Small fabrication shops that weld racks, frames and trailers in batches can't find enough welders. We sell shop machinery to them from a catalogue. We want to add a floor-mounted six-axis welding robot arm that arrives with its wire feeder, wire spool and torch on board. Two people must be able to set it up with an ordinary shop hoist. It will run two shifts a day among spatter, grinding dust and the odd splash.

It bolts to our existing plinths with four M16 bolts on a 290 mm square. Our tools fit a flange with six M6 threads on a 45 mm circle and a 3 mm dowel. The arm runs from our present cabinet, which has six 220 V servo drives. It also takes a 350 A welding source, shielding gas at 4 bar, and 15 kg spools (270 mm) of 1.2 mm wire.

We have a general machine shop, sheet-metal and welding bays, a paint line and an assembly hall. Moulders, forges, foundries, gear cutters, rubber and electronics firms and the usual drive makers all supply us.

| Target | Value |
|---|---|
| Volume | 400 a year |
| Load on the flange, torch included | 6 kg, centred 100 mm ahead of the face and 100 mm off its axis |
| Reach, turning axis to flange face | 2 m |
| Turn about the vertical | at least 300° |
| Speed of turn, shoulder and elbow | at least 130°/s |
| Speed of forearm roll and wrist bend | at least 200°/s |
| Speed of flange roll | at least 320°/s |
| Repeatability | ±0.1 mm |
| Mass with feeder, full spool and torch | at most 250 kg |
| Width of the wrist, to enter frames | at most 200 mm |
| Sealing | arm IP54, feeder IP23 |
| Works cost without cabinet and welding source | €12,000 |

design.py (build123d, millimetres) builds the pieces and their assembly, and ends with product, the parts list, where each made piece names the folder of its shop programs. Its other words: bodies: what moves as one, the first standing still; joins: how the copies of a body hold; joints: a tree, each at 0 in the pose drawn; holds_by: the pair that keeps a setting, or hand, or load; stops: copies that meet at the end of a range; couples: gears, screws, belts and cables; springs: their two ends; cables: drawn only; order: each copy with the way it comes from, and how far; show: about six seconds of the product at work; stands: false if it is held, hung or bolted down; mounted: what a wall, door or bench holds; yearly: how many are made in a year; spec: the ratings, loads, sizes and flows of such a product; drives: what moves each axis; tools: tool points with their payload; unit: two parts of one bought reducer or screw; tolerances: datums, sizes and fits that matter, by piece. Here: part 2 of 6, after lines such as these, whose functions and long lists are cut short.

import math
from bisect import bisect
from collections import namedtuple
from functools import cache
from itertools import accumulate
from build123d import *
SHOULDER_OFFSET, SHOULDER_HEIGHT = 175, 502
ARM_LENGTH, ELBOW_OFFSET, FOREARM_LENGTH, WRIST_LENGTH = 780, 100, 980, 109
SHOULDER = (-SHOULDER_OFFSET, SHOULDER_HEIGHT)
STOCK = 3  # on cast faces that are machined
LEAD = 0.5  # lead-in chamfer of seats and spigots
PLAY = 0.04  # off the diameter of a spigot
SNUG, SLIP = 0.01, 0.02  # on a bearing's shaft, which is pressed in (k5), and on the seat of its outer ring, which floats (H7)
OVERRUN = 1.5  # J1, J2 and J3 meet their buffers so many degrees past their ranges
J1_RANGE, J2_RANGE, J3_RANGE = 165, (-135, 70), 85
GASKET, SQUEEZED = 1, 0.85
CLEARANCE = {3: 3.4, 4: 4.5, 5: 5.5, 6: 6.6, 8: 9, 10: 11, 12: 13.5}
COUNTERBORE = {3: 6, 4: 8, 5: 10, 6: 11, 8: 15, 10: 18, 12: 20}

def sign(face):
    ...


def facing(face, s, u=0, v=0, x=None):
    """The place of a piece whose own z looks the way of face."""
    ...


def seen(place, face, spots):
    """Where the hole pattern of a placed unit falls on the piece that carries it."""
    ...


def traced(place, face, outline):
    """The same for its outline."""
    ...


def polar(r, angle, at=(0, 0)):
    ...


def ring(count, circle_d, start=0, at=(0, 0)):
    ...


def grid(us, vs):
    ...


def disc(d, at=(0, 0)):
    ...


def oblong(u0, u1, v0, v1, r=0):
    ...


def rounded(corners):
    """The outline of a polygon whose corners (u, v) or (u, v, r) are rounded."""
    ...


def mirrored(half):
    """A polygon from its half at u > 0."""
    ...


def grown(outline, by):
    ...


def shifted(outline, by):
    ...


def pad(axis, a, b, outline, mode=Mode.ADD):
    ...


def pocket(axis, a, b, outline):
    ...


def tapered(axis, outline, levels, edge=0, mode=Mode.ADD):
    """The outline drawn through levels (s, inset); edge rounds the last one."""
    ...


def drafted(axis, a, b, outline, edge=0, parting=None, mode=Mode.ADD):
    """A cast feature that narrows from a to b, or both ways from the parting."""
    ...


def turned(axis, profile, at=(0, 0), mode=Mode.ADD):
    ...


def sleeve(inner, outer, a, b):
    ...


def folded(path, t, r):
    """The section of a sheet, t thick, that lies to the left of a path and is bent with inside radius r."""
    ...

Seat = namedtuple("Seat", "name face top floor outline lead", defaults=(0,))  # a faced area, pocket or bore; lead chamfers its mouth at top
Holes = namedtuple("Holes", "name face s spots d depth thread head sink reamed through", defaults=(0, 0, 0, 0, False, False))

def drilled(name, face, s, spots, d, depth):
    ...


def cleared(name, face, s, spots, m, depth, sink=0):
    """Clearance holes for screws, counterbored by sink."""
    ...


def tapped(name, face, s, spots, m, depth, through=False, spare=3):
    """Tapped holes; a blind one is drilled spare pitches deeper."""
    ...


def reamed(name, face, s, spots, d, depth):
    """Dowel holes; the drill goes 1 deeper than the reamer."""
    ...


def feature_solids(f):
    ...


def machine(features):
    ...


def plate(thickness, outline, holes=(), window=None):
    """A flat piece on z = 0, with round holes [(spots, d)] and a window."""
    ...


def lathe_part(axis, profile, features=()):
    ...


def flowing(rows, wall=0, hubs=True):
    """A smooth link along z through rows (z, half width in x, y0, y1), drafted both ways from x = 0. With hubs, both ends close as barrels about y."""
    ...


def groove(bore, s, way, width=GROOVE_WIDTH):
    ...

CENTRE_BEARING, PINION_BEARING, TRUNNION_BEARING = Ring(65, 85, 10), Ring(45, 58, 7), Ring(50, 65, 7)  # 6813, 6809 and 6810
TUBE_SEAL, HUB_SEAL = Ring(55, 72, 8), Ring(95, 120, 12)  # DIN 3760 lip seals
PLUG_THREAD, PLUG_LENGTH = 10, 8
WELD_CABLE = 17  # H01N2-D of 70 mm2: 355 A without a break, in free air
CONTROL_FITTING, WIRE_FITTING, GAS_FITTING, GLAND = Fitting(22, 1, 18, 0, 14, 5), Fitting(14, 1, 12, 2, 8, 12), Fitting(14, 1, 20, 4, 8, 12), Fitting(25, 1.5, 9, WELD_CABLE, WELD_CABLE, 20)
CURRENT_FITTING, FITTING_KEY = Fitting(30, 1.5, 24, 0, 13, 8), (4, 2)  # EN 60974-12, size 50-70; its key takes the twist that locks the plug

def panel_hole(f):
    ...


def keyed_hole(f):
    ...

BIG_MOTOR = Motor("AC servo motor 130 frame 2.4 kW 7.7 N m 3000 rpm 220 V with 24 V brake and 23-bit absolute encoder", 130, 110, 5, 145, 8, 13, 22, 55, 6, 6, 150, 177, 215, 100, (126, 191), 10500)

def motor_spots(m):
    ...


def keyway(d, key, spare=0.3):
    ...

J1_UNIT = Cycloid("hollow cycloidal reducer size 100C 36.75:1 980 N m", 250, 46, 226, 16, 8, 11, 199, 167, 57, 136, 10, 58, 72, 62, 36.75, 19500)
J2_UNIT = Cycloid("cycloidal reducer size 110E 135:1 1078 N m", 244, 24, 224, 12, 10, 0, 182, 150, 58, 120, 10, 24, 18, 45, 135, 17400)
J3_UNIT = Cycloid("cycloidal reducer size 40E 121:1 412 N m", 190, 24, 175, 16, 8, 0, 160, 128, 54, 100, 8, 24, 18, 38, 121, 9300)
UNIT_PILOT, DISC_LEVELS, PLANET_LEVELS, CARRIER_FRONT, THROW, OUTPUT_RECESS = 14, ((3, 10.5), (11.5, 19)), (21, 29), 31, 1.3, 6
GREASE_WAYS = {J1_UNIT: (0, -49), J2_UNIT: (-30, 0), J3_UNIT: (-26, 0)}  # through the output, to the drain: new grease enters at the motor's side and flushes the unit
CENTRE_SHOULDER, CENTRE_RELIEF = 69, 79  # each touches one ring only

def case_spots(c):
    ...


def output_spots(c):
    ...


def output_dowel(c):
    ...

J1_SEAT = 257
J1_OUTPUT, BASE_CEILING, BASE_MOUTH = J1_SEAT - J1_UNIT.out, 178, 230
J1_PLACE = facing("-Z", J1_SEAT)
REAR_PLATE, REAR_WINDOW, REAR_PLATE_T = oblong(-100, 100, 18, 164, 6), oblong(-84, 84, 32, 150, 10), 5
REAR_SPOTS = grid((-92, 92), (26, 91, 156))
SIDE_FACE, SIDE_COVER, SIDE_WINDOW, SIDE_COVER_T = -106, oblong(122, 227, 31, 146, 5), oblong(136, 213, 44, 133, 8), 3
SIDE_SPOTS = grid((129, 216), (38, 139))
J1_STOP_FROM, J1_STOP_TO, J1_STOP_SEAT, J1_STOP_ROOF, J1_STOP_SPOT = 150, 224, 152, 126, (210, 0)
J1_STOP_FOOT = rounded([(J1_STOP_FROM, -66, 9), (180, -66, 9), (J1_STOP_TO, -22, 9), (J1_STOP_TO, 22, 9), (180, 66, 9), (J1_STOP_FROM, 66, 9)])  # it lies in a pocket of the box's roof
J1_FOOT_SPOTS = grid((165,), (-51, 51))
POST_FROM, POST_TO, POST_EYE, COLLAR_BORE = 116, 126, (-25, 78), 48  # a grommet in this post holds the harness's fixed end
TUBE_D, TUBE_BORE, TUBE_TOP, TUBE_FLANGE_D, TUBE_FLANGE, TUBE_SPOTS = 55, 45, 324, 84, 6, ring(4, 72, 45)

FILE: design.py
J1_TUBE = [(TUBE_BORE, 0, 4), (TUBE_FLANGE_D, 0, LEAD), (TUBE_FLANGE_D, TUBE_FLANGE, LEAD), (TUBE_D - PLAY, TUBE_FLANGE), (TUBE_D - PLAY, TUBE_TOP - BASE_CEILING + TUBE_FLANGE, 1), (TUBE_BORE, TUBE_TOP - BASE_CEILING + TUBE_FLANGE, 1.5)]
J1_TUBE_WORK = [cleared("flange", "-Z", 0, TUBE_SPOTS, 5, TUBE_FLANGE)]


def make_j1_cable_tube():
    return lathe_part("Z", J1_TUBE, J1_TUBE_WORK)


# Two size 16B heavy-duty bulkhead housings: cut-out 86 x 35, M4 screws on 103 x 32
CONNECTORS, EARTH_SPOT = [(0, 91), (58, 91)], (-72, 122)
BASE_GAS_INLET, BASE_CONTROL_SOCKET = (-72, 52), (-41, 50)  # for the welding source
CONNECTOR_CUTOUT, CONNECTOR_SPOTS = oblong(-17.5, 17.5, -43, 43, 2), grid((-16, 16), (-51.5, 51.5))
CONNECTOR_SCREWS = [(y + u, z + v) for y, z in CONNECTORS for u, v in CONNECTOR_SPOTS]
CONNECTOR_PLATE_WORK = [tapped("connectors", "+Z", REAR_PLATE_T, CONNECTOR_SCREWS, 4, REAR_PLATE_T, True), tapped("earth", "+Z", REAR_PLATE_T, [EARTH_SPOT], 5, REAR_PLATE_T, True)]
CONNECTOR_PLATE_HOLES = [(REAR_SPOTS, CLEARANCE[5]), ([BASE_GAS_INLET], panel_hole(GAS_FITTING)), ([BASE_CONTROL_SOCKET], panel_hole(CONTROL_FITTING))]
CONNECTOR_PLATE_WINDOWS = [shifted(CONNECTOR_CUTOUT, spot) for spot in CONNECTORS]


def make_connector_plate():
    with BuildPart() as part:
        add(plate(REAR_PLATE_T, REAR_PLATE, CONNECTOR_PLATE_HOLES))
        for window in CONNECTOR_PLATE_WINDOWS:
            pocket("Z", 0, REAR_PLATE_T, window)
        machine(CONNECTOR_PLATE_WORK)
    return part.part


def make_connector_gasket():
    return plate(GASKET, REAR_PLATE, [(REAR_SPOTS, CLEARANCE[5])], REAR_WINDOW)


def make_connector():
    with BuildPart() as part:
        pad("Z", 0, 4, oblong(-22, 22, -57, 57, 4))
        pad("Z", 4, 29, oblong(-21, 21, -46, 46, 4))
        pad("Z", -16, 0, grown(CONNECTOR_CUTOUT, -0.5))
        pocket("Z", 14, 29, oblong(-17, 17, -40, 40, 2))
        for side, end in grid((-1, 1), (-1, 1)):  # locking levers
            pad("X", side * 21, side * 24, rounded([(end * 18, 12, 5), (end * 34, 12, 5), (end * 46, 34, 3), (end * 46, 44, 3), (end * 22, 38, 3)]))
        for end in (-1, 1):
            pad("X", -22, 22, oblong(end * 43 - 2, end * 43 + 2, 35, 41, 1))
        machine([cleared("flange", "+Z", 4, CONNECTOR_SPOTS, 4, 4)])
    return part.part


LUG_T, LUG_BARREL, LUG_END = 1, 6, 22


def make_earth_lug():
    with BuildPart() as part:
        pad("Z", 0, LUG_T, [(0, 0, 5), (10, 0, 2.5)])
        pad("X", 10, LUG_END, disc(LUG_BARREL, (0, LUG_BARREL / 2 + 0.1)))
        pocket("Z", 0, LUG_T, disc(5.3))
    return part.part


# The encoder cells lie tied to their board, behind the side cover
BOARD_AT, BOARD_SIZE, BOARD_T, STANDOFF = (174.5, 88.5), (70, 82), 1.6, 6
BOARD_SPOTS, TIE_SLOTS, TIE_SLOT = grid((-30, 30), (-36, 36)), grid((-14, 14), (-30, 3)), (4.4, 2)
CELL_D, CELL_LENGTH, CELL_ROWS = 14.5, 50, (-20.8, -6.2)
STANDOFF_SPOTS = [(BOARD_AT[0] + u, BOARD_AT[1] + v) for u, v in BOARD_SPOTS]
BATTERY_COVER_WORK = [tapped("standoffs", "-Z", 0, STANDOFF_SPOTS, 3, SIDE_COVER_T, True)]


def make_battery_cover():
    with BuildPart() as part:
        add(plate(SIDE_COVER_T, SIDE_COVER, [(SIDE_SPOTS, CLEARANCE[4])]))
        machine(BATTERY_COVER_WORK)
    return part.part


def make_battery_gasket():
    return plate(GASKET, SIDE_COVER, [(SIDE_SPOTS, CLEARANCE[4])], SIDE_WINDOW)


STANDOFF_THREAD = [tapped("board", "+Z", STANDOFF, [(0, 0)], 3, 5, spare=0)]


def make_standoff():
    with BuildPart() as part:
        pad("Z", 0, STANDOFF, [(*p, 0) for p in ring(6, 6.3)])
        pad("Z", -SIDE_COVER_T, 0, disc(3))
        machine(STANDOFF_THREAD)
    return part.part


def tie_slot(spot):
    return oblong(spot[0] - TIE_SLOT[0] / 2, spot[0] + TIE_SLOT[0] / 2, spot[1] - TIE_SLOT[1] / 2, spot[1] + TIE_SLOT[1] / 2, 0.5)


BOARD = oblong(-BOARD_SIZE[0] / 2, BOARD_SIZE[0] / 2, -BOARD_SIZE[1] / 2, BOARD_SIZE[1] / 2, 3)


def make_battery_board():
    with BuildPart() as part:
        add(plate(BOARD_T, BOARD, [(BOARD_SPOTS, 3.2)]))
        for spot in TIE_SLOTS:
            pocket("Z", 0, BOARD_T, tie_slot(spot))
    return part.part


def make_cell():
    return lathe_part("Z", [(0, -CELL_LENGTH / 2), (CELL_D, -CELL_LENGTH / 2, 0.5), (CELL_D, CELL_LENGTH / 2, 0.5), (0, CELL_LENGTH / 2)])


def make_cell_tie():
    centre, (low, high) = BOARD_T + CELL_D / 2, (TIE_SLOTS[0][1], TIE_SLOTS[1][1])
    loop = [(low + 0.7, 0.2, 0.2), (high - 0.7, 0.2, 0.2), (CELL_ROWS[1], centre, CELL_D / 2), (CELL_ROWS[0], centre, CELL_D / 2)]
    with BuildPart() as part:
        pad("X", -1.8, 1.8, grown(loop, 1))
        pocket("X", -1.8, 1.8, loop)
    return part.part


# The J1 stop stands on the box, and the dog under the turret meets its polyurethane buffers flat. The drive's peak is 14 kN there.
# A blow at full speed and reach (400 J) crushes the buffer and then bends the blade, at 50 kN, while each M12 bears 40 kN and the turret's boss stays under 160 MPa; blade and buffer are then renewed
J1_STOP_HALF, J1_FOOT_TOP, J1_STOP_STEP, J1_STOP_TOP, J1_UPSTAND, BUFFER_T, J1_FOOT_SINK = 12, 174, 224, 254, 182, 16, 12
J1_STOP = mirrored([(66, J1_STOP_SEAT), (66, J1_FOOT_TOP), (J1_STOP_HALF, J1_FOOT_TOP, 9), (J1_STOP_HALF, J1_STOP_TOP)])
BUFFER = rounded([(J1_STOP_FROM, 184, 3), (204, 184, 3), (204, J1_STOP_STEP, 3), (J1_UPSTAND, J1_STOP_STEP, 7), (J1_UPSTAND, J1_STOP_TOP, 3), (J1_STOP_FROM, J1_STOP_TOP, 3)])
BUFFER_SPOTS, J1_ZERO = [(178, 196), (195, 196)], (160, 0)
J1_STOP_WORK = [Seat("step", "+Z", J1_STOP_TOP, J1_STOP_STEP, oblong(J1_UPSTAND, J1_STOP_TO + 10, -25, 25)),
                cleared("foot", "+Z", J1_FOOT_TOP, J1_FOOT_SPOTS, 12, J1_FOOT_TOP - J1_STOP_SEAT, J1_FOOT_SINK), cleared("blade", "+Z", J1_STOP_STEP, [J1_STOP_SPOT], 10, J1_STOP_STEP - J1_STOP_SEAT),
                reamed("zero pin", "+Z", J1_STOP_TOP, [J1_ZERO], 6, 10), tapped("buffers", "+Y", J1_STOP_HALF, BUFFER_SPOTS, 5, 2 * J1_STOP_HALF, True)]
J1_BUFFER_WORK = [cleared("screws", "+Z", BUFFER_T, BUFFER_SPOTS, 5, BUFFER_T)]


def make_j1_stop():
    with BuildPart() as part:
        pad("X", J1_STOP_FROM, J1_STOP_TO, J1_STOP)
        pad("Z", J1_STOP_SEAT, J1_STOP_TOP, J1_STOP_FOOT, Mode.INTERSECT)
        machine(J1_STOP_WORK)
    return part.part


def buffer(thickness, outline, work):
    with BuildPart() as part:
        pad("Z", 0, thickness, outline)
        machine(work)
    return part.part


def make_j1_buffer():
    return buffer(BUFFER_T, BUFFER, J1_BUFFER_WORK)


# ==== Turret
DRUM_D, DRUM_FLANGE_D, DRUM_FLANGE_TOP, DRUM_TOP, DRUM_SEATS, GEAR_ROOM_TOP = 256, 284, 273, 329, 325, 304
MODULE, GEAR_TEETH, PINION_TEETH, BACKLASH, J1_MOTOR_ANGLE = 2, 86, 26, 0.1, -75
J1_MOTOR_AT, J1_MOTOR_FACE = polar(MODULE * (GEAR_TEETH + PINION_TEETH) / 2, J1_MOTOR_ANGLE), 400
PEDESTAL_D, PEDESTAL_BORE, PINION_FLOOR, PEDESTAL_SPOTS = 96, 64, 279, ring(4, 77, 45)
COLLAR_D, COLLAR_TOP = 60, 350  # a grommet grips the harness here
DISC_D, DISC_BACK, J2_SEAT, J2_MOTOR_FACE, RIB_FRONT = 260, 68, 26, -22, 40
J2_PLACE = facing("+Y", J2_SEAT, *SHOULDER)
J1_MOTOR_PLACE = facing("-Z", J1_MOTOR_FACE, *J1_MOTOR_AT, x="-Y")
J2_MOTOR_PLACE = facing("+Y", J2_MOTOR_FACE, *SHOULDER, x="+Z")
# J2 has two steel stops, each sunk in a pocket, with a polyurethane buffer that meets the arm's lug flat. Their x runs away from the lug, and z = 0 is the pocket's floor
J2_LUG_HALF, J2_BUFFER_T, J2_STOP_RADIUS, J2_STOP_SUNK, J2_STOP_HIGH, J2_STOP_SINK = 30, 25, 132, 8, 33, 11
J2_STOP, J2_STOP_SPOTS = oblong(0, 48, -18, 18, 4.5), grid((17, 37), (0,))
STOP_PLACES = [Pos(-SHOULDER_OFFSET, 0, SHOULDER_HEIGHT) * Rot(0, lean + sign(way) * OVERRUN, 0) * facing("+Y", DISC_BACK - J2_STOP_SUNK, sign(way) * (J2_LUG_HALF + J2_BUFFER_T), J2_STOP_RADIUS, way) for lean, way in zip(J2_RANGE, ("-X", "+X"))]
WEB_POCKET = rounded([(-150, 337, 6), (-59, 337, 8), (-59, 425, 6), (*polar(141, -64, SHOULDER), 40), (-150, 362, 6)])  # lightens the web
HARNESS_HOLE, GROMMET_D = (0, 398), 36
DOG_FLANGE, DOG_SEAT, DOG_SPOTS, DOG_BOSS_TOP = oblong(-179, -135, -33, 33, 12.5), J1_SEAT + 22, grid((-157,), (-20, 20)), 300  # the dog's flange lies in a pocket
DOG_AT = J1_SEAT - 0.5  # its blade stands clear of the turret, so that only the pocket's floor bears
DOG_BOSS_FRONT = -191
DOG_BOSS = rounded([(DOG_BOSS_FRONT, -55, 22), (DOG_BOSS_FRONT, 55, 22), (-100, 102, 4), (-100, -102, 4)])
CURRENT_SPOTS = grid((44,), (350, 374))  # for the welding current's bracket
SPOOL_FOOT_SPOTS, TURRET_LUGS = grid((68, 100), (-8, 16)), (-72, 72)
TURRET_TOOLING = grid(TURRET_LUGS[:1], (-147, 147))  # the casting is bolted to the mill by them
# Each axis is zeroed by a pin through reamed holes in its two links, J6 by a gauge on the tool flange's recess and dowel
J2_ZERO = 136
J1_PLUG, J1_PLUG_FACE, J1_VENT, J2_PLUGS = (J1_MOTOR_AT[0], 300), -160, (-62, -48), ring(2, 156, 90, SHOULDER)  # each grease room has a filler and a vent
CENTRE_BEARING_AT, CENTRE_FLOAT, TUBE_SEAL_AT = 302, 0.3, 316


def at_pinion(spots):
    return [(J1_MOTOR_AT[0] + u, J1_MOTOR_AT[1] + v) for u, v in spots]


@cache
def turret_skin():
    under, reach, back = J1_SEAT - STOCK, 200, DISC_BACK + 2
    roof = reach * math.tan(math.radians(1.1))
    with BuildPart() as drum:
        turned("Z", [(0, under - 5), (DRUM_FLANGE_D, under - 5), (DRUM_FLANGE_D, DRUM_FLANGE_TOP - 2), (DRUM_D, DRUM_FLANGE_TOP + 3), (DRUM_D, DRUM_TOP + 1), (0, DRUM_TOP + 1)])
        fillet(drum.edges().filter_by(GeomType.CIRCLE).sort_by(Axis.Z)[-1], 12)
        with BuildPart():  # bulge under the J1 motor
            pad("Z", under, DRUM_TOP + 1, [(*J1_MOTOR_AT, PEDESTAL_D / 2), (J1_MOTOR_AT[0], -60, PEDESTAL_D / 2 + 2)])
            pocket("X", -60, 120, rounded([(-100, under - 1), (-170, under - 1), (-170, 286), (-130, 270)]))
        pad("X", -reach, reach, rounded([(0, under - 3), (reach, under - 3 + roof), (reach, DRUM_TOP - roof), (0, DRUM_TOP), (-reach, DRUM_TOP - roof), (-reach, under - 3 + roof)]), Mode.INTERSECT)
    web = [(*SHOULDER, DISC_D / 2), (-163, 331, 12), (-130, 302, 12), (-112, 302, 12), (-58, 322, 12)]
    with BuildPart() as gusset:
        drafted("Y", 0, -84, rounded([(-292, 436, 3), (-174, 317, 8), (-100, 312, 3), (-100, 334, 3), (-166, 334, 8), (-280, 449, 3)]))
        pocket("X", -320, -60, rounded([(1, 452), (-90, 322), (-90, 460), (1, 460)]))
    with BuildPart() as part:
        add(drum.part)
        turned("Z", [(0, DRUM_SEATS), (COLLAR_D + 16, DRUM_SEATS), (COLLAR_D, DRUM_SEATS + 8), (COLLAR_D, COLLAR_TOP + 1), (0, COLLAR_TOP + 1)])
        pocket("X", -40, 40, rounded([(0, COLLAR_TOP), (38, COLLAR_TOP - 1), (38, COLLAR_TOP + 2), (-38, COLLAR_TOP + 2), (-38, COLLAR_TOP - 1)]))
        drafted("Y", 0, back, web)
        add(gusset.part)
        turned("Y", [(0, 1), (204, 1), (190, J2_MOTOR_FACE + 6), (176, J2_MOTOR_FACE - 2), (0, J2_MOTOR_FACE - 2)], SHOULDER)
        drafted("Y", RIB_FRONT, back, [(*SHOULDER, DISC_D / 2 - 4), (-60, 322, 10), (90, 322, 10)])
        drafted("Y", RIB_FRONT, back, oblong(-56, -3, 440, 552, 8))  # post of the rear stop
        drafted("Y", 0, back, [(-238, 356, 9), (-202, 324, 12), (-170, 338, 14), (-200, 400, 20), (-235, 395, 10)])
        drafted("Y", 0, 26, [(-SHOULDER_OFFSET, 654, 9), (-SHOULDER_OFFSET, 622, 17)])  # zero mark lug
        with BuildPart():  # boss over the dog
            drafted("Y", -110, 110, rounded([(DOG_BOSS_FRONT - 2, under - 2, 4), (-100, under - 2, 4), (-100, DOG_BOSS_TOP, 4), (DOG_BOSS_FRONT - 2, DOG_BOSS_TOP, 20)]), parting=0)
            pad("X", DOG_BOSS_FRONT, -100, mirrored([(110, under - 5), (110, DRUM_FLANGE_TOP - 8), (52, DOG_BOSS_TOP + 1, 40)]), Mode.INTERSECT)
            pad("Z", under - 5, DOG_BOSS_TOP + 1, DOG_BOSS, Mode.INTERSECT)
        drafted("Y", -14, 14, oblong(125, J1_ZERO[0] + 8, 260, 280, 4), parting=0)  # tab for the zero pin
        for x, side in grid(TURRET_LUGS, (-1, 1)):
            drafted("Y", side * 90, side * 160, oblong(x - 14, x + 14, 258, 284, 5), edge=2)
        tapered("Y", disc(30, J1_PLUG), [(-140, 0), (J1_PLUG_FACE - 2, 2)])
    return part.part


@cache
def turret_room():
    with BuildPart() as part:
        turned("Z", [(0, J1_SEAT - 40), (J1_UNIT.pilot - 2 * STOCK - 3, J1_SEAT - 40), (J1_UNIT.pilot - 2 * STOCK - 3, GEAR_ROOM_TOP, 5), (60, GEAR_ROOM_TOP), (60, TUBE_TOP + 1), (COLLAR_BORE, TUBE_TOP + 7), (COLLAR_BORE, COLLAR_TOP + 20), (0, COLLAR_TOP + 20)])
        pad("Z", PINION_FLOOR + STOCK, DRUM_SEATS - 10, disc(PEDESTAL_BORE - 2 * STOCK, J1_MOTOR_AT))  # the pinion's bore is cored, so that its boss freezes with the drum
    return part.part


@cache
def turret_recess():
    """The hollows that the pattern leaves in the sand, from the lower arm's side."""
    big, pilot = J2_UNIT.d + 3 - 2 * STOCK, J2_UNIT.pilot - 2 * STOCK
    with BuildPart() as part:
        turned("Y", [(0, DISC_BACK + 5), (big, DISC_BACK + 5), (big - 3, J2_SEAT + STOCK, 3), (pilot, J2_SEAT + STOCK), (pilot - 2, J2_SEAT - 16 + STOCK, 3), (104, J2_SEAT - 16 + STOCK), (102, 0), (104, J2_MOTOR_FACE - 5), (0, J2_MOTOR_FACE - 5)], SHOULDER)
        drafted("Y", DISC_BACK + 5, 20, WEB_POCKET, edge=3)
    return part.part


def turret_blank():
    return turret_skin() - turret_recess() - turret_room()


J2_CASE_HOLES = tapped("J2 reducer", "+Y", J2_SEAT, seen(J2_PLACE, "Y", case_spots(J2_UNIT)), J2_UNIT.screw, J2_SEAT, True)
LUG_HOLES = drilled("tooling", "-Z", J1_SEAT + 1, TURRET_TOOLING, 9, 27)
TURRET_WORK = [
    Seat("underside", "-Z", J1_SEAT - 8, J1_SEAT, oblong(-200, 160, -160, 160, 20)),
    Seat("J1 reducer seat", "-Z", J1_SEAT, J1_SEAT + UNIT_PILOT + 1, disc(J1_UNIT.pilot), LEAD),
    Seat("dog pocket", "-Z", J1_SEAT, DOG_SEAT, grown(DOG_FLANGE, PLAY), LEAD),
    Seat("centre bearing seat", "-Z", GEAR_ROOM_TOP, CENTRE_BEARING_AT + CENTRE_BEARING.width + CENTRE_FLOAT, disc(CENTRE_BEARING.outside + SLIP), LEAD),
    Seat("bearing relief", "-Z", CENTRE_BEARING_AT + CENTRE_BEARING.width, CENTRE_BEARING_AT + CENTRE_BEARING.width + 1, disc(CENTRE_RELIEF)),
    Seat("seal seat", "-Z", CENTRE_BEARING_AT + CENTRE_BEARING.width + 1, TUBE_SEAL_AT + TUBE_SEAL.width, disc(TUBE_SEAL.outside), LEAD),
    tapped("J1 reducer", "-Z", J1_SEAT, seen(J1_PLACE, "Z", case_spots(J1_UNIT)), J1_UNIT.screw, 17, spare=2),
    tapped("dog", "-Z", DOG_SEAT, DOG_SPOTS, 10, DOG_BOSS_TOP - DOG_SEAT, True),
    LUG_HOLES,
    reamed("J1 zero pin", "-Z", 259, [J1_ZERO], 6, 22),
    Seat("pedestal seat", "+Z", DRUM_TOP + 1, DRUM_SEATS, disc(PEDESTAL_D + 8, J1_MOTOR_AT)),
    Seat("pinion bore", "+Z", DRUM_SEATS, PINION_FLOOR, disc(PEDESTAL_BORE, J1_MOTOR_AT), LEAD),
    Seat("spool arm seat", "+Z", DRUM_TOP + 1, DRUM_SEATS, oblong(48, 140, -44, 32, 11)),
    Seat("vent seat", "+Z", DRUM_TOP + 1, DRUM_SEATS, disc(28, J1_VENT)),
    Holes("J1 vent", "+Z", DRUM_SEATS, [J1_VENT], 8.5, DRUM_SEATS - GEAR_ROOM_TOP, thread=PLUG_THREAD, sink=12, through=True),
    tapped("pedestal", "+Z", DRUM_SEATS, at_pinion(PEDESTAL_SPOTS), 6, 13),
    tapped("spool arm", "+Z", DRUM_SEATS, SPOOL_FOOT_SPOTS, 8, 14, spare=2),
    Seat("back", "+Y", DISC_BACK + 3, DISC_BACK, oblong(-330, 120, 338, 670)),
    Seat("ear", "+Y", DISC_BACK + 3, DISC_BACK, oblong(-270, -140, 296, 360, 11)),
    Seat("J2 reducer recess", "+Y", DISC_BACK, J2_SEAT, disc(J2_UNIT.d + 3, SHOULDER), LEAD),
    Seat("J2 reducer seat", "+Y", J2_SEAT, J2_SEAT - 16, disc(J2_UNIT.pilot, SHOULDER), LEAD),
    Seat("motor seat", "+Y", J2_SEAT - 16, J2_MOTOR_FACE - 3, disc(BIG_MOTOR.pilot, SHOULDER)),
    Seat("harness hole", "+Y", DISC_BACK, RIB_FRONT - 1, disc(GROMMET_D, HARNESS_HOLE), LEAD),
    J2_CASE_HOLES,
    *[Seat("stop pocket", "+Y", DISC_BACK, DISC_BACK - J2_STOP_SUNK, traced(place, "+Y", grown(J2_STOP, PLAY)), LEAD) for place in STOP_PLACES],
    tapped("current bracket", "+Y", DISC_BACK, CURRENT_SPOTS, 6, 14),
    tapped("front stop", "+Y", DISC_BACK - J2_STOP_SUNK, seen(STOP_PLACES[0], "Y", J2_STOP_SPOTS), 10, 21),
    tapped("rear stop", "+Y", DISC_BACK - J2_STOP_SUNK, seen(STOP_PLACES[1], "Y", J2_STOP_SPOTS), 10, DISC_BACK - J2_STOP_SUNK - RIB_FRONT, True),
    Seat("motor face", "-Y", J2_MOTOR_FACE - 3, J2_MOTOR_FACE, disc(200, SHOULDER)),
    Seat("mouth of the motor seat", "-Y", J2_MOTOR_FACE, J2_MOTOR_FACE + 1, disc(BIG_MOTOR.pilot, SHOULDER), LEAD),
    Seat("plug face", "-Y", J1_PLUG_FACE - 3, J1_PLUG_FACE, disc(34, J1_PLUG)),
    tapped("motor", "-Y", J2_MOTOR_FACE, seen(J2_MOTOR_PLACE, "Y", motor_spots(BIG_MOTOR)), BIG_MOTOR.screw, 19),
    Holes("J1 grease", "-Y", J1_PLUG_FACE, [J1_PLUG], 8.5, 22, thread=PLUG_THREAD, sink=12, through=True),
    Holes("J2 grease", "-Y", J2_MOTOR_FACE, J2_PLUGS, 8.5, 33, thread=PLUG_THREAD, sink=12, through=True),
    tapped("zero lug", "-Y", 0, [(-SHOULDER_OFFSET, 653)], 5, 9),
    reamed("J2 zero pin", "-Y", 0, [(-SHOULDER_OFFSET, SHOULDER_HEIGHT + J2_ZERO)], 6, 27),
]


def make_turret():
    with BuildPart() as part:
        add(turret_blank())
        machine(TURRET_WORK)
    return part.part


DOG_T, DOG_FLANGE_T, DOG_SINK, DOG_FROM, DOG_TO, DOG_TAPER = 20, DOG_SEAT - DOG_AT, 10, 143, 204, math.radians(180 - J1_RANGE - OVERRUN)


def dog_half(reach):
    """Its flanks are tapered so that they lie flat on the buffers."""
    return (reach * math.sin(DOG_TAPER) - J1_STOP_HALF - BUFFER_T) / math.cos(DOG_TAPER)


DOG = rounded([(-reach, side * dog_half(reach), 2) for reach, side in ((DOG_FROM, -1), (DOG_FROM, 1), (DOG_TO, 1), (DOG_TO, -1))])
DOG_WORK = [cleared("screws", "-Z", 0, DOG_SPOTS, 10, DOG_FLANGE_T, DOG_SINK)]


def make_j1_dog():
    with BuildPart() as part:
        pad("Z", -DOG_T, 0, DOG)
        pad("Z", 0, DOG_FLANGE_T, DOG_FLANGE)
        machine(DOG_WORK)
    return part.part


# The J1 motor's pedestal, about the motor's axis, with z = 0 on the turret. Its spigot holds the pinion's bearing, and is bored with the motor's pilot in one set-up
MOUNT_TOP, MOUNT_PLATE, MOUNT_FLOOR, MOUNT_HALF, MOUNT_SPIGOT, MOUNT_BORE = J1_MOTOR_FACE - DRUM_SEATS, 44, 56, 69, 19, PINION_BEARING.outside + SLIP
MOUNT_PROFILE = [(MOUNT_BORE, -MOUNT_SPIGOT, 1), (PEDESTAL_BORE - PLAY, -MOUNT_SPIGOT, LEAD), (PEDESTAL_BORE - PLAY, 0), (PEDESTAL_D, 0), (PEDESTAL_D, MOUNT_PLATE), (184, MOUNT_PLATE), (184, MOUNT_TOP),
                 (BIG_MOTOR.pilot, MOUNT_TOP, LEAD), (BIG_MOTOR.pilot, MOUNT_FLOOR), (MOUNT_BORE, MOUNT_FLOOR, 1)]
MOUNT_LOWER, MOUNT_UPPER, MOUNT_STEP = oblong(-MOUNT_HALF + 3, MOUNT_HALF - 3, -MOUNT_HALF + 3, MOUNT_HALF - 3, 10), oblong(-MOUNT_HALF, MOUNT_HALF, -MOUNT_HALF, MOUNT_HALF, 14), 60
MOUNT_RING, MOUNT_GROOVE = 87, 3  # the O-ring lies outside the screws
MOUNT_WORK = [cleared("turret", "+Z", MOUNT_FLOOR, PEDESTAL_SPOTS, 6, MOUNT_FLOOR), tapped("motor", "+Z", MOUNT_TOP, motor_spots(BIG_MOTOR), BIG_MOTOR.screw, 19)]


def make_j1_motor_mount():
    with BuildPart() as part:
        turned("Z", MOUNT_PROFILE)
        with BuildPart(mode=Mode.INTERSECT):
            pad("Z", -MOUNT_SPIGOT, MOUNT_STEP, MOUNT_LOWER)
            pad("Z", MOUNT_STEP, MOUNT_TOP, MOUNT_UPPER)
        groove(MOUNT_RING, 0, 1, MOUNT_GROOVE)
        machine(MOUNT_WORK)
    return part.part


def spur_teeth(teeth, z):
    """The face of a 20 degree involute gear, with a tooth on +x."""
    pitch_r = MODULE * teeth / 2
    base_r, tip_r, root_r = pitch_r * math.cos(math.radians(20)), pitch_r + MODULE, pitch_r - 1.25 * MODULE
    involute = lambda r: math.tan(a := math.acos(min(base_r / r, 1))) - a
    half = lambda r: math.degrees((math.pi * MODULE / 2 - BACKLASH) / 2 / pitch_r + involute(pitch_r) - involute(r))
    radii = [root_r + (tip_r - root_r) * k / 6 for k in range(7)]
    edges = []
    for k in range(teeth):
        mid, step = k * 360 / teeth, 360 / teeth
        up, down = ([Vector(*polar(r, mid + side * half(r)), z) for r in radii] for side in (-1, 1))
        edges += [Edge.make_spline(up), Edge.make_three_point_arc(up[-1], Vector(*polar(tip_r, mid), z), down[-1]), Edge.make_spline(down[::-1]),
                  Edge.make_three_point_arc(down[0], Vector(*polar(root_r, mid + step / 2), z), Vector(*polar(root_r, mid + step - half(root_r)), z))]
    return Face(Wire(edges))


def spur_gear(profile, teeth, a, b):
    turned("Z", profile)
    gaps = pad("Z", a, b, disc(MODULE * (teeth + 4)), Mode.PRIVATE) - extrude(spur_teeth(teeth, a), b - a, dir=(0, 0, 1), mode=Mode.PRIVATE)
    add(gaps, mode=Mode.SUBTRACT)


# The centre gear, with z = 0 on the reducer's input sleeve. The two stand on a bearing in the reducer's carrier; a second one, in the turret, floats
GEAR_AT, GEAR_WIDTH, GEAR_BORE, GEAR_PILOT, GEAR_SPOTS = 283, 16, 58, 66, ring(6, 80)
GEAR_SHOULDER = CENTRE_BEARING_AT - GEAR_AT
CENTRE_GEAR = [(GEAR_BORE, 4), (GEAR_PILOT, 4), (GEAR_PILOT, 0, LEAD), (MODULE * (GEAR_TEETH + 2), 0), (MODULE * (GEAR_TEETH + 2), GEAR_WIDTH), (CENTRE_SHOULDER, GEAR_WIDTH), (CENTRE_SHOULDER, GEAR_SHOULDER),
               (CENTRE_BEARING.bore + SNUG, GEAR_SHOULDER), (CENTRE_BEARING.bore + SNUG, GEAR_SHOULDER + CENTRE_BEARING.width, LEAD), (GEAR_BORE, GEAR_SHOULDER + CENTRE_BEARING.width)]
CENTRE_GEAR_WORK = [cleared("sleeve", "+Z", GEAR_WIDTH, GEAR_SPOTS, 5, GEAR_WIDTH, 6), drilled("lightening", "+Z", GEAR_WIDTH, ring(6, 124, 30), 24, GEAR_WIDTH), cleared("puller", "+Z", GEAR_WIDTH, ring(3, 124), 6, GEAR_WIDTH)]
SLEEVE_HOLES = [tapped("gear", "+Z", 0, GEAR_SPOTS, 5, 10, spare=0)]


def make_centre_gear():
    with BuildPart() as part:
        spur_gear(CENTRE_GEAR, GEAR_TEETH, 0, GEAR_WIDTH)
        machine(CENTRE_GEAR_WORK)
    return part.part


def make_j1_input_sleeve():
    shoulder, seat = J1_SEAT - CARRIER_FRONT - GEAR_AT, CENTRE_BEARING.bore + SNUG
    bottom = shoulder - CENTRE_BEARING.width
    return lathe_part("Z", [(GEAR_BORE, bottom), (seat, bottom, LEAD), (seat, shoulder), (CENTRE_SHOULDER, shoulder), (CENTRE_SHOULDER, shoulder + 1), (J1_UNIT.sun, shoulder + 1), (J1_UNIT.sun, -11), (90, -11), (90, 0),
                            (GEAR_PILOT - PLAY, 0), (GEAR_PILOT - PLAY, 3, LEAD), (GEAR_BORE, 3)], SLEEVE_HOLES)


# The J1 pinion, with z = 0 at the motor's flange. Its own bearing, 20 above the mesh, takes 1140 N at the peak and leaves 200 N to the motor's shaft
PINION_MOUTH, PINION_KEYWAY_END, PINION_SCREW_SEAT = 22, BIG_MOTOR.out - 5, 80
PINION_RELIEF_D = 29  # the keyway and the ground bore run out into a groove at the bore's floor
PINION_TEETH_AT = (J1_MOTOR_FACE - GEAR_AT - GEAR_WIDTH - 1, J1_MOTOR_FACE - GEAR_AT + 1)
PINION_SHOULDER, PINION_SEAT = MOUNT_TOP + MOUNT_SPIGOT - 1, PINION_BEARING.bore + SNUG
PINION_BEARING_AT = PINION_SHOULDER - PINION_BEARING.width
PINION = [(BIG_MOTOR.shaft, PINION_MOUTH, LEAD), (38, PINION_MOUTH, LEAD), (38, PINION_BEARING_AT), (PINION_SEAT, PINION_BEARING_AT, LEAD), (PINION_SEAT, PINION_SHOULDER), (47, PINION_SHOULDER), (47, PINION_TEETH_AT[0]),
          (MODULE * (PINION_TEETH + 2), PINION_TEETH_AT[0]), (MODULE * (PINION_TEETH + 2), PINION_TEETH_AT[1]),
          (COUNTERBORE[6], PINION_TEETH_AT[1]), (COUNTERBORE[6], PINION_SCREW_SEAT), (CLEARANCE[6], PINION_SCREW_SEAT), (CLEARANCE[6], BIG_MOTOR.out), (BIG_MOTOR.shaft, BIG_MOTOR.out)]


def make_j1_pinion():
    with BuildPart() as part:
        spur_gear(PINION, PINION_TEETH, *PINION_TEETH_AT)
        pocket("Z", PINION_KEYWAY_END, BIG_MOTOR.out, disc(PINION_RELIEF_D))
        pocket("Z", PINION_MOUTH, PINION_KEYWAY_END, keyway(BIG_MOTOR.shaft, BIG_MOTOR.key))
    return part.part

# The drive's peak is 20 kN at a J2 stop. A blow at full speed (less than 300 J) crushes the buffer by up to two thirds, at up to 50 kN: the pocket's wall then bears 140 MPa, and the front screw 25 kN
J2_BUFFER, J2_BUFFER_SPOTS, J2_BUFFER_LEVEL, BUFFER_GRIP = oblong(-18, 18, -12, 12, 3), grid((-10, 10), (0,)), J2_STOP_HIGH - 12, 3
J2_STOP_WORK = [cleared("screws", "+Z", J2_STOP_HIGH, J2_STOP_SPOTS, 10, J2_STOP_HIGH, J2_STOP_SINK), tapped("buffer", "-X", 0, [(y, J2_BUFFER_LEVEL) for y, _ in J2_BUFFER_SPOTS], 4, 7, spare=2)]
J2_BUFFER_WORK = [Holes("screws", "+Z", J2_BUFFER_T, J2_BUFFER_SPOTS, CLEARANCE[4], J2_BUFFER_T, head=9, sink=J2_BUFFER_T - BUFFER_GRIP, through=True)]


def make_j2_stop():
    with BuildPart() as part:
        pad("Z", 0, J2_STOP_HIGH, J2_STOP)
        machine(J2_STOP_WORK)
    return part.part


def make_j2_buffer():
    return buffer(J2_BUFFER_T, J2_BUFFER, J2_BUFFER_WORK)


POWER_TRUNK, SIGNAL_TRUNK, TRUNK_PITCH = 12, 10, 14
TRUNK_HOLES = [(-TRUNK_PITCH / 2, POWER_TRUNK), (TRUNK_PITCH / 2, SIGNAL_TRUNK)]
Lead = namedtuple("Lead", "d u v")  # a cable's place in a grommet
J1_POWER, J1_SIGNAL, J2_POWER, J2_SIGNAL = Lead(9, 15, -5.5), Lead(6, 5, -14), Lead(9, -15, -5), Lead(6, -5, -14)
TRUNKS, CONTROL_LEAD, GAS_HOSE = [Lead(d, u, 14) for u, d in TRUNK_HOLES], Lead(7, -17, 5), Lead(8, 16, 6)
COLLAR_LEADS = [J1_POWER, J1_SIGNAL, J2_POWER, J2_SIGNAL, *TRUNKS, CONTROL_LEAD, GAS_HOSE]
DRESS_LANE = 15
WELD_LANES = [(-DRESS_LANE, CONTROL_LEAD.d), (0, WELD_CABLE), (DRESS_LANE, GAS_HOSE.d)]


def make_grommet(bore, leads):
    """It is 1 larger than its bore, which squeezes it onto the cables."""
    with BuildPart() as part:
        turned("Z", [(0, -9), (bore + 1, -9, 1), (bore + 1, 0), (bore + 8, 0), (bore + 8, 4, 1), (0, 4)])
        machine([drilled("cable", "+Z", 4, [(u, v)], d, 13) for d, u, v in leads])
    return part.part


# The welding current stays outside the robot, in free air and away from the harness. The welding source's cable hangs in a loop to a socket behind the turret's rib
CURRENT_FROM, CURRENT_FACE, CURRENT_TO, CURRENT_LEVELS, CURRENT_T, CURRENT_BEND, CURRENT_SOCKET = 32, 75, 160, (338, 386), 5, 5, (135, 362)
CURRENT_WINDOW = shifted(keyed_hole(CURRENT_FITTING), CURRENT_SOCKET)


def make_current_bracket():
    with BuildPart() as part:
        pad("Z", *CURRENT_LEVELS, folded([(CURRENT_FROM, DISC_BACK), (CURRENT_FACE, DISC_BACK), (CURRENT_FACE, CURRENT_TO)], CURRENT_T, CURRENT_BEND))
        pocket("X", CURRENT_FACE - CURRENT_T, CURRENT_FACE, CURRENT_WINDOW)
        machine([cleared("turret", "-Y", DISC_BACK, CURRENT_SPOTS, 6, CURRENT_T)])
    return part.part


# ==== Spool holder. The spool's pieces have z = 0 on the inner face of the arm, and z along +y
SPOOL_AT, SPOOL_ARM_FACE, SPOOL_ARM_T, SPOOL_ARM_BEND = (282, 502), -28, 8, 12
SPOOL_PLACE = facing("+Y", SPOOL_ARM_FACE, *SPOOL_AT)
SPINDLE_SPOTS, SPARE_SPOTS = ring(4, 66), ring(4, 40, 45)
SPOOL_FOOT = (54, 114, 28)  # from x, to x, to y
SPOOL_KNEE = DRUM_SEATS + SPOOL_ARM_T + SPOOL_ARM_BEND
SPOOL_ARM = [(SPOOL_FOOT[0], SPOOL_KNEE, 0), (SPOOL_FOOT[1], SPOOL_KNEE, 0), (SPOOL_FOOT[1], SPOOL_KNEE + 8, 0), (*SPOOL_AT, 42), (SPOOL_FOOT[0] + 12, SPOOL_KNEE + 46, 12)]
SPOOL_FOOT_HOLES = cleared("foot", "+Z", DRUM_SEATS + SPOOL_ARM_T, SPOOL_FOOT_SPOTS, 8, SPOOL_ARM_T)
SPOOL_ARM_HOLES = cleared("spindle", "+Y", SPOOL_ARM_FACE, seen(SPOOL_PLACE, "Y", SPINDLE_SPOTS + SPARE_SPOTS), 6, SPOOL_ARM_T)
CONDUIT_D, CONDUIT_GRIP = 8, 36
CONDUIT_PLACE = Pos(*polar(143, -36), 38) * Rot(0, 0, -70) * Rot(0, 90, 0)  # z runs out along the wire's conduit
GUARD_D, GUARD_WALL, GUARD_SPLIT, GUARD_DEPTH, SPOOL_D, SPOOL_FROM, SPOOL_WIDTH = 305, 2.5, 100, 132, 270, 14, 103


def make_spool_arm():
    outer = SPOOL_ARM_FACE - SPOOL_ARM_T
    with BuildPart() as part:
        pad("Y", outer, SPOOL_ARM_FACE, SPOOL_ARM)
        pad("X", *SPOOL_FOOT[:2], folded([(outer, SPOOL_KNEE + 1), (outer, DRUM_SEATS), (SPOOL_FOOT[2], DRUM_SEATS)], SPOOL_ARM_T, SPOOL_ARM_BEND))
        machine([SPOOL_FOOT_HOLES, SPOOL_ARM_HOLES])
    return part.part


SPINDLE_HOLES = [tapped("arm", "-Z", GUARD_WALL, SPINDLE_SPOTS, 6, 9, True)]


def make_spindle():
    return lathe_part("Z", [(0, GUARD_WALL), (80, GUARD_WALL), (80, GUARD_WALL + 9), (20, GUARD_WALL + 9), (20, 110), (32, 110), (32, 116), (0, 116)], SPINDLE_HOLES)


def make_spool_hub():
    """For spools with a 52 bore; its friction brake presses on the spindle's flange."""
    return lathe_part("Z", [(20.1, GUARD_WALL + 9), (84, GUARD_WALL + 9), (84, SPOOL_FROM), (52, SPOOL_FROM), (52, SPOOL_FROM + SPOOL_WIDTH + 7), (40, SPOOL_FROM + SPOOL_WIDTH + 7), (40, 110), (20.1, 110)])


def make_spool_nut():
    return lathe_part("Z", [(52, SPOOL_FROM + SPOOL_WIDTH), (76, SPOOL_FROM + SPOOL_WIDTH), (76, SPOOL_FROM + SPOOL_WIDTH + 7, 1), (52, SPOOL_FROM + SPOOL_WIDTH + 7)])


def make_spool():
    a, b = SPOOL_FROM, SPOOL_FROM + SPOOL_WIDTH
    with BuildPart() as part:
        turned("Z", [(52.2, a), (60, a), (60, a + 20), (134, a + 20), (140, a), (SPOOL_D, a, 1), (SPOOL_D, a + 5), (150, a + 5), (150, b - 5), (SPOOL_D, b - 5), (SPOOL_D, b, 1), (140, b), (134, b - 20), (60, b - 20), (60, b), (52.2, b)])
        machine([drilled("windows", "+Z", b, ring(3, 98, -100), 30, SPOOL_WIDTH)])
    return part.part


def make_wire_coil():
    return lathe_part("Z", sleeve(150, SPOOL_D - 14, SPOOL_FROM + 5, SPOOL_FROM + SPOOL_WIDTH - 5))


def make_spool_guard():
    spout = lambda less: grown(rounded([(-40, -40, 8), (-158, -62, 8), (-122, -128, 8), (-40, -128, 8)]), -less)
    with BuildPart() as part:
        turned("Z", [(0, 0), (GUARD_D, 0, 6), (GUARD_D, GUARD_SPLIT - 4), (GUARD_D + 1.6, GUARD_SPLIT - 4), (GUARD_D, GUARD_SPLIT), (0, GUARD_SPLIT)])
        pad("Z", 30, GUARD_SPLIT - 14, spout(0))
        turned("Z", [(0, GUARD_WALL), (GUARD_D - 2 * GUARD_WALL, GUARD_WALL, 5), (GUARD_D - 2 * GUARD_WALL, GUARD_SPLIT), (0, GUARD_SPLIT)], mode=Mode.SUBTRACT)
        pocket("Z", 30 + GUARD_WALL, GUARD_SPLIT - 14 - GUARD_WALL, spout(GUARD_WALL))
        add(CONDUIT_PLACE * pad("Z", 0, CONDUIT_GRIP, disc(2 * CONDUIT_D), Mode.PRIVATE))  # socket for the conduit
        add(CONDUIT_PLACE * pad("Z", 0, CONDUIT_GRIP, disc(CONDUIT_D), Mode.PRIVATE), mode=Mode.SUBTRACT)
        machine([cleared("spindle", "+Z", GUARD_WALL, SPINDLE_SPOTS, 6, GUARD_WALL)])
    return part.part


def make_guard_lid():
    """Its lip snaps 0.6 behind the guard's bead."""
    lip, inside = GUARD_D + 0.4, GUARD_D + 2
    return lathe_part("Z", [(0, GUARD_DEPTH), (GUARD_D + 6, GUARD_DEPTH, 6), (GUARD_D + 6, GUARD_SPLIT - 8), (lip, GUARD_SPLIT - 8, 1), (lip, GUARD_SPLIT - 4.1), (inside, GUARD_SPLIT - 4.1), (inside, GUARD_SPLIT), (GUARD_D - 4, GUARD_SPLIT), (GUARD_D - 4, GUARD_DEPTH - GUARD_WALL, 3), (0, GUARD_DEPTH - GUARD_WALL)])


# ==== Lower arm: z runs from J2 to J3. Rows: z, half width, inner face, outer face
ARM_ROWS = [(0, 104, 84, 130), (50, 100, 87, 148), (105, 88, 101, 169), (170, 75, 113, 186), (260, 66, 121, 195), (400, 62, 121, 197), (550, 62, 119, 195), (660, 68, 116, 190), (725, 82, 113, 184), (ARM_LENGTH, 90, 112, 178)]
ARM_WALL, J3_SEAT = 9, 58
Hub = namedtuple("Hub", "z unit output floor pad opening clamp")
ARM_HUBS = [Hub(0, J2_UNIT, J2_SEAT + J2_UNIT.out, 102, 186, [(0, 0, 86), (0, 80, 42)], 26),
            Hub(ARM_LENGTH, J3_UNIT, J3_SEAT + J3_UNIT.out, 130, 156, [(0, ARM_LENGTH, 68), (0, ARM_LENGTH - 135, 36)], ARM_LENGTH - 16)]
J2_LUG_FACE, J3_LUG_FACE, J3_LUG_HALF, J3_LUG_FROM, J3_LUG_TO, J3_ZERO = 72, 85, 14, 98, 121, 110
INNER_PAD, INNER_PAD_SPOTS = 108, grid((-15, 15), (ARM_LENGTH - 128,))
DRESS_PADS = [(190, 194), (505, 201)]  # z and face of the pads that carry the welding lines
CLAMP_HALF, CLAMP_HIGH, CLAMP_EYE, DRESS_HIGH, DRESS_EYE = 24, 37, 27, 27, 13.5
PRESSURE_RING_T = 5  # steel rings spread the load of the output screws' heads: 90 MPa on the casting


def hub_place(h):
    return facing("+Y", h.output - h.unit.out, 0, h.z)


@cache
def arm_skin():
    with BuildPart() as part:
        add(flowing(ARM_ROWS))
        for h in ARM_HUBS:
            face = h.output - OUTPUT_RECESS - STOCK
            with BuildPart():
                pad("Y", face - 4, face + 22, disc(h.pad, (0, h.z)))
                pad("Z", h.z - 100, h.z + 100, rounded([(0, face - 2), (100, face), (100, face + 30), (-100, face + 30), (-100, face)]), Mode.INTERSECT)
        drafted("X", -J2_LUG_HALF, J2_LUG_HALF, rounded([(J2_LUG_FACE, 108, 3), (125, 100, 3), (125, 196, 3), (J2_LUG_FACE, 163, 6)]), edge=1.5, parting=0)  # lug that meets the J2 stops
        lug = [(J3_LUG_FACE, J3_LUG_FROM, 2), (126, 82, 2), (126, J3_LUG_TO + 3, 2), (J3_LUG_FACE, J3_LUG_TO, 2)]  # it meets the J3 dogs
        drafted("X", -J3_LUG_HALF, J3_LUG_HALF, rounded([(y, ARM_LENGTH - down, r) for y, down, r in lug]), edge=1, parting=0)
        with BuildPart():  # pad with a round lower edge
            drafted("X", -34, 34, oblong(INNER_PAD, 132, ARM_LENGTH - 154, ARM_LENGTH - 106, 4), edge=2, parting=0)
            pad("Y", 100, 140, disc(112, (0, ARM_LENGTH - 94)), Mode.INTERSECT)
        for z, face in DRESS_PADS:
            drafted("X", -30, 30, oblong(face - 14, face + 2.5, z - 12, z + 12, 4), edge=2, parting=0)
    return part.part


@cache
def arm_room():
    with BuildPart() as part:
        add(flowing([(70, 96, 102, 156), *ARM_ROWS[2:-2], (722, 72, 126, 184)], ARM_WALL, hubs=False))
        pocket("X", -100, 100, rounded([(90, 85), (117, 85), (127, 185), (120, 215), (90, 215)]))  # the wall is thicker under the J2 lug
        for h in ARM_HUBS:
            pad("Y", h.floor + STOCK, 230, disc(2 * h.opening[0][2], (0, h.z)))
            pad("Y", h.floor + 30, 230, grown(h.opening, -1))
    return part.part


def arm_blank():
    return arm_skin() - arm_room()


def hub_work(h):
    face, place = h.output - OUTPUT_RECESS, hub_place(h)
    return [Seat("hub face", "-Y", face - 15, face, disc(h.pad + 8, (0, h.z))),
            Seat("reducer seat", "-Y", face, h.output, disc(h.unit.out_d + PLAY, (0, h.z)), LEAD),
            cleared("reducer", "-Y", h.output, seen(place, "Y", output_spots(h.unit)), h.unit.out_screw, h.floor - h.output),
            reamed("dowel", "-Y", h.output, seen(place, "Y", output_dowel(h.unit)), 6, 8)._replace(depth=8),
            Seat("hub floor", "+Y", h.floor + STOCK + 1, h.floor, disc(h.unit.out_circle + 28, (0, h.z))),
            Holes("grease drain", "+Y", h.floor, seen(place, "Y", [GREASE_WAYS[h.unit]]), 8.5, h.floor - h.output, thread=PLUG_THREAD, sink=12, through=True),
            tapped("harness clamp", "+Y", h.floor, grid((-CLAMP_HALF, CLAMP_HALF), (h.clamp,)), 5, 10)]


ARM_WORK = [*hub_work(ARM_HUBS[0]), *hub_work(ARM_HUBS[1]),
            tapped("inner pad", "-Y", INNER_PAD, INNER_PAD_SPOTS, 6, 10, spare=2),
            Holes("lug", "-Y", J2_LUG_FACE, [(14, 152)], 8.5, 14),
            reamed("J2 zero pin", "-Y", J2_LUG_FACE, [(0, J2_ZERO)], 6, 12)._replace(depth=12), reamed("J3 zero pin", "-Y", J3_LUG_FACE, [(0, ARM_LENGTH - J3_ZERO)], 6, 10)._replace(depth=10),
            *[Seat("pad", "+Y", face + 4, face, oblong(-45, 45, z - 18, z + 18)) for z, face in DRESS_PADS],
            *[tapped("pad", "+Y", face, grid((-CLAMP_HALF, CLAMP_HALF), (z,)), 5, 9, spare=2) for z, face in DRESS_PADS]]


def make_lower_arm():
    with BuildPart() as part:
        add(arm_blank())
        machine(ARM_WORK)
    return part.part


def pressure_ring(c):
    """Its outline, and its holes with the bore."""
    return disc(c.out_circle + 2.5 * c.out_screw + 1), [(output_spots(c), CLEARANCE[c.out_screw]), ([(0, 0)], c.out_circle - 22)]


def make_j2_pressure_ring():
    return plate(PRESSURE_RING_T, *pressure_ring(J2_UNIT))


def make_j3_pressure_ring():
    return plate(PRESSURE_RING_T, *pressure_ring(J3_UNIT))


# Two dogs stand on the J3 reducer's flange, each under three of its screws and against its barrel. The arm's lug meets their polyurethane buffers flat:
# 8.4 kN at the drive's peak, and 25 kN in a blow at full speed (60 J)
J3_DOG_T, J3_DOG_ANGLE, J3_BUFFER = 20, 2 * 360 / J3_UNIT.count, oblong(-12, 12, -9.5, 9.5, 2)
J3_DOG_END, J3_DOG_FACE = J3_DOG_ANGLE + 90 - J3_RANGE - OVERRUN, J3_LUG_HALF + BUFFER_T
J3_DOG_SPOTS = [polar(J3_UNIT.circle / 2, k * 360 / J3_UNIT.count) for k in (-1, 0, 1)]
J3_DOG_WORK = [cleared("screws", "+Z", J3_DOG_T, J3_DOG_SPOTS, J3_UNIT.screw, J3_DOG_T)]
J3_BUFFER_SEATS = [Rot(0, 0, sign(face) * J3_DOG_END) * facing(face, -sign(face) * J3_DOG_FACE, J3_ZERO, J3_DOG_T / 2 + 0.5) for face in ("+Y", "-Y")]
J3_BUFFER_THREAD = tapped("buffer", "+Z", 0, [(0, 0)], 4, 7, spare=2)
J3_BUFFER_WORK = [Holes("screw", "+Z", BUFFER_T, [(0, 0)], CLEARANCE[4], BUFFER_T, head=9, sink=BUFFER_T - BUFFER_GRIP, through=True)]


def dog_corner(side, along, behind=2):
    return (*polar(J3_DOG_FACE + behind, side * (J3_DOG_END - 90), polar(along, side * J3_DOG_END)), 2)


J3_DOG = [dog_corner(-1, 77), dog_corner(-1, J3_LUG_TO), dog_corner(-1, J3_LUG_TO - 4, 12), dog_corner(1, J3_LUG_TO - 4, 12), dog_corner(1, J3_LUG_TO), dog_corner(1, 77), (0, 0, -J3_UNIT.pilot / 2 - 0.1)]


def make_j3_dog():
    with BuildPart() as part:
        pad("Z", 0, J3_DOG_T, J3_DOG)
        machine(J3_DOG_WORK)
        add([seat * feature_solids(J3_BUFFER_THREAD)[0] for seat in J3_BUFFER_SEATS], mode=Mode.SUBTRACT)
    return part.part


def make_j3_buffer():
    return buffer(BUFFER_T, J3_BUFFER, J3_BUFFER_WORK)


def make_cable_clamp(holes, high, eye):
    with BuildPart() as part:
        pad("Y", -8, 8, oblong(-CLAMP_HALF - 6, CLAMP_HALF + 6, 0, high, 2))
        machine([cleared("screws", "+Z", high, grid((-CLAMP_HALF, CLAMP_HALF), (0,)), 5, high), *[drilled("cable", "+Y", 8, [(u, eye)], d, 16) for u, d in holes]])
    return part.part


# ==== Elbow housing: the origin is on J3, and the forearm's line runs 100 above it
ELBOW_HALF, ELBOW_FRONT, ELBOW_REAR, ELBOW_TOP, ELBOW_WALL, SHOULDERING = 62, -182, 28, 240, 8, 28
ELBOW_DRUM, COVER_SEAM, J3_MOTOR_FACE, FEEDER_SEAT = 101, -86, 14, 246
NECK_D, NECK_FACE, NECK_BORE = 150, -219, 118
LOBE = [(0, 0, ELBOW_DRUM), (-104, 54, 40), (-116, -1, -13)]  # the motor's cover and its lobe for the leads
COVER_SPOTS = [polar(92, a) for a in (45, 112, 240, 315)]
J3_PLACE, J3_MOTOR_PLACE = facing("+Y", J3_SEAT), facing("+Y", J3_MOTOR_FACE, x="-X")
J4_CENTRES, J4_LEDGE, J4_PLATE_T, J5_PLATE_T = 94.5, -149, 8, 5  # for a 320 belt
J4_MOTOR_FACE, J4_MOTOR_AT = J4_LEDGE + J4_PLATE_T, (0, ELBOW_OFFSET + J4_CENTRES)
# A set screw with a lock nut stands in the right wall, in the open. It pushes on a 45 degree ramp of the motor's plate, toward the motor's axis, and so lifts it and tensions the belt
JACK_M, JACK_LENGTH, JACK_DROP, JACK_TIP, JACK_FACE, JACK_BOSS = 6, 35, 41, 38, ELBOW_HALF + 2, 20
JACK_SPOT = (J4_LEDGE + J4_PLATE_T / 2, J4_MOTOR_AT[1] - JACK_DROP)
J4_MOTOR_PLACE = facing("-X", J4_MOTOR_FACE, *J4_MOTOR_AT, x="-Z")
J4_PLATE_SPOTS = grid((-39, 39), (J4_MOTOR_AT[1] - 24, J4_MOTOR_AT[1] - 2))
NECK_SPOTS = ring(8, 135, 22.5)
CAP_AT, CAP_D, CAP_BORE, CAP_SEAT = (0, 205), 56, 36, ELBOW_FRONT + 2
CAP_SPOTS = ring(3, 46, 90)
ARCH, ARCH_FACE = [(0, 188, 51), (-45, 140, 6), (45, 140, 6)], ELBOW_FRONT - 7  # the rim round the cap
BREATHER_AT, BREATHER_FACE, BREATHER_M, BREATHER_THREAD = (45, 211), ARCH_FACE + 3, 5, 7
ARCH_RECESS = [(0, 190, 44), (-37, 176, 6), (0, ELBOW_OFFSET, -NECK_D / 2 - 1), (37, 176, 6)]
REAR_COVER = mirrored([(59, 106, 6), (59, 210, 8), (32, 237, 8)])
REAR_OPENING = mirrored([(47, 119, 8), (47, 206, 8), (27, 228, 8)])
REAR_COVER_SPOTS, REAR_COVER_T = grid((-53.5, 53.5), (118, 197)), 5
HARNESS_AT, SIDE_PAD, GROMMET_FACE = (-99, 133), -67, ELBOW_HALF
PAD_SPOTS = grid((HARNESS_AT[0] - 15, HARNESS_AT[0] + 15), (HARNESS_AT[1],))
FEEDER_RIBS = (-140, -62)
FEEDER_PLATE_SPOTS = grid(FEEDER_RIBS, (-38, 38))
J3_PLUGS = ring(2, 124, 90)
# The robot is lifted by an M12 eyebolt (340 kg) in place of this plug, with the spool off, the lower arm upright and the forearm level: it then hangs plumb within 1 degree
LIFTING_SPOT, ZERO_EAR_TOP = (8, 0), 56


def on_forearm_line(spots):
    return [(u, v + ELBOW_OFFSET) for u, v in spots]
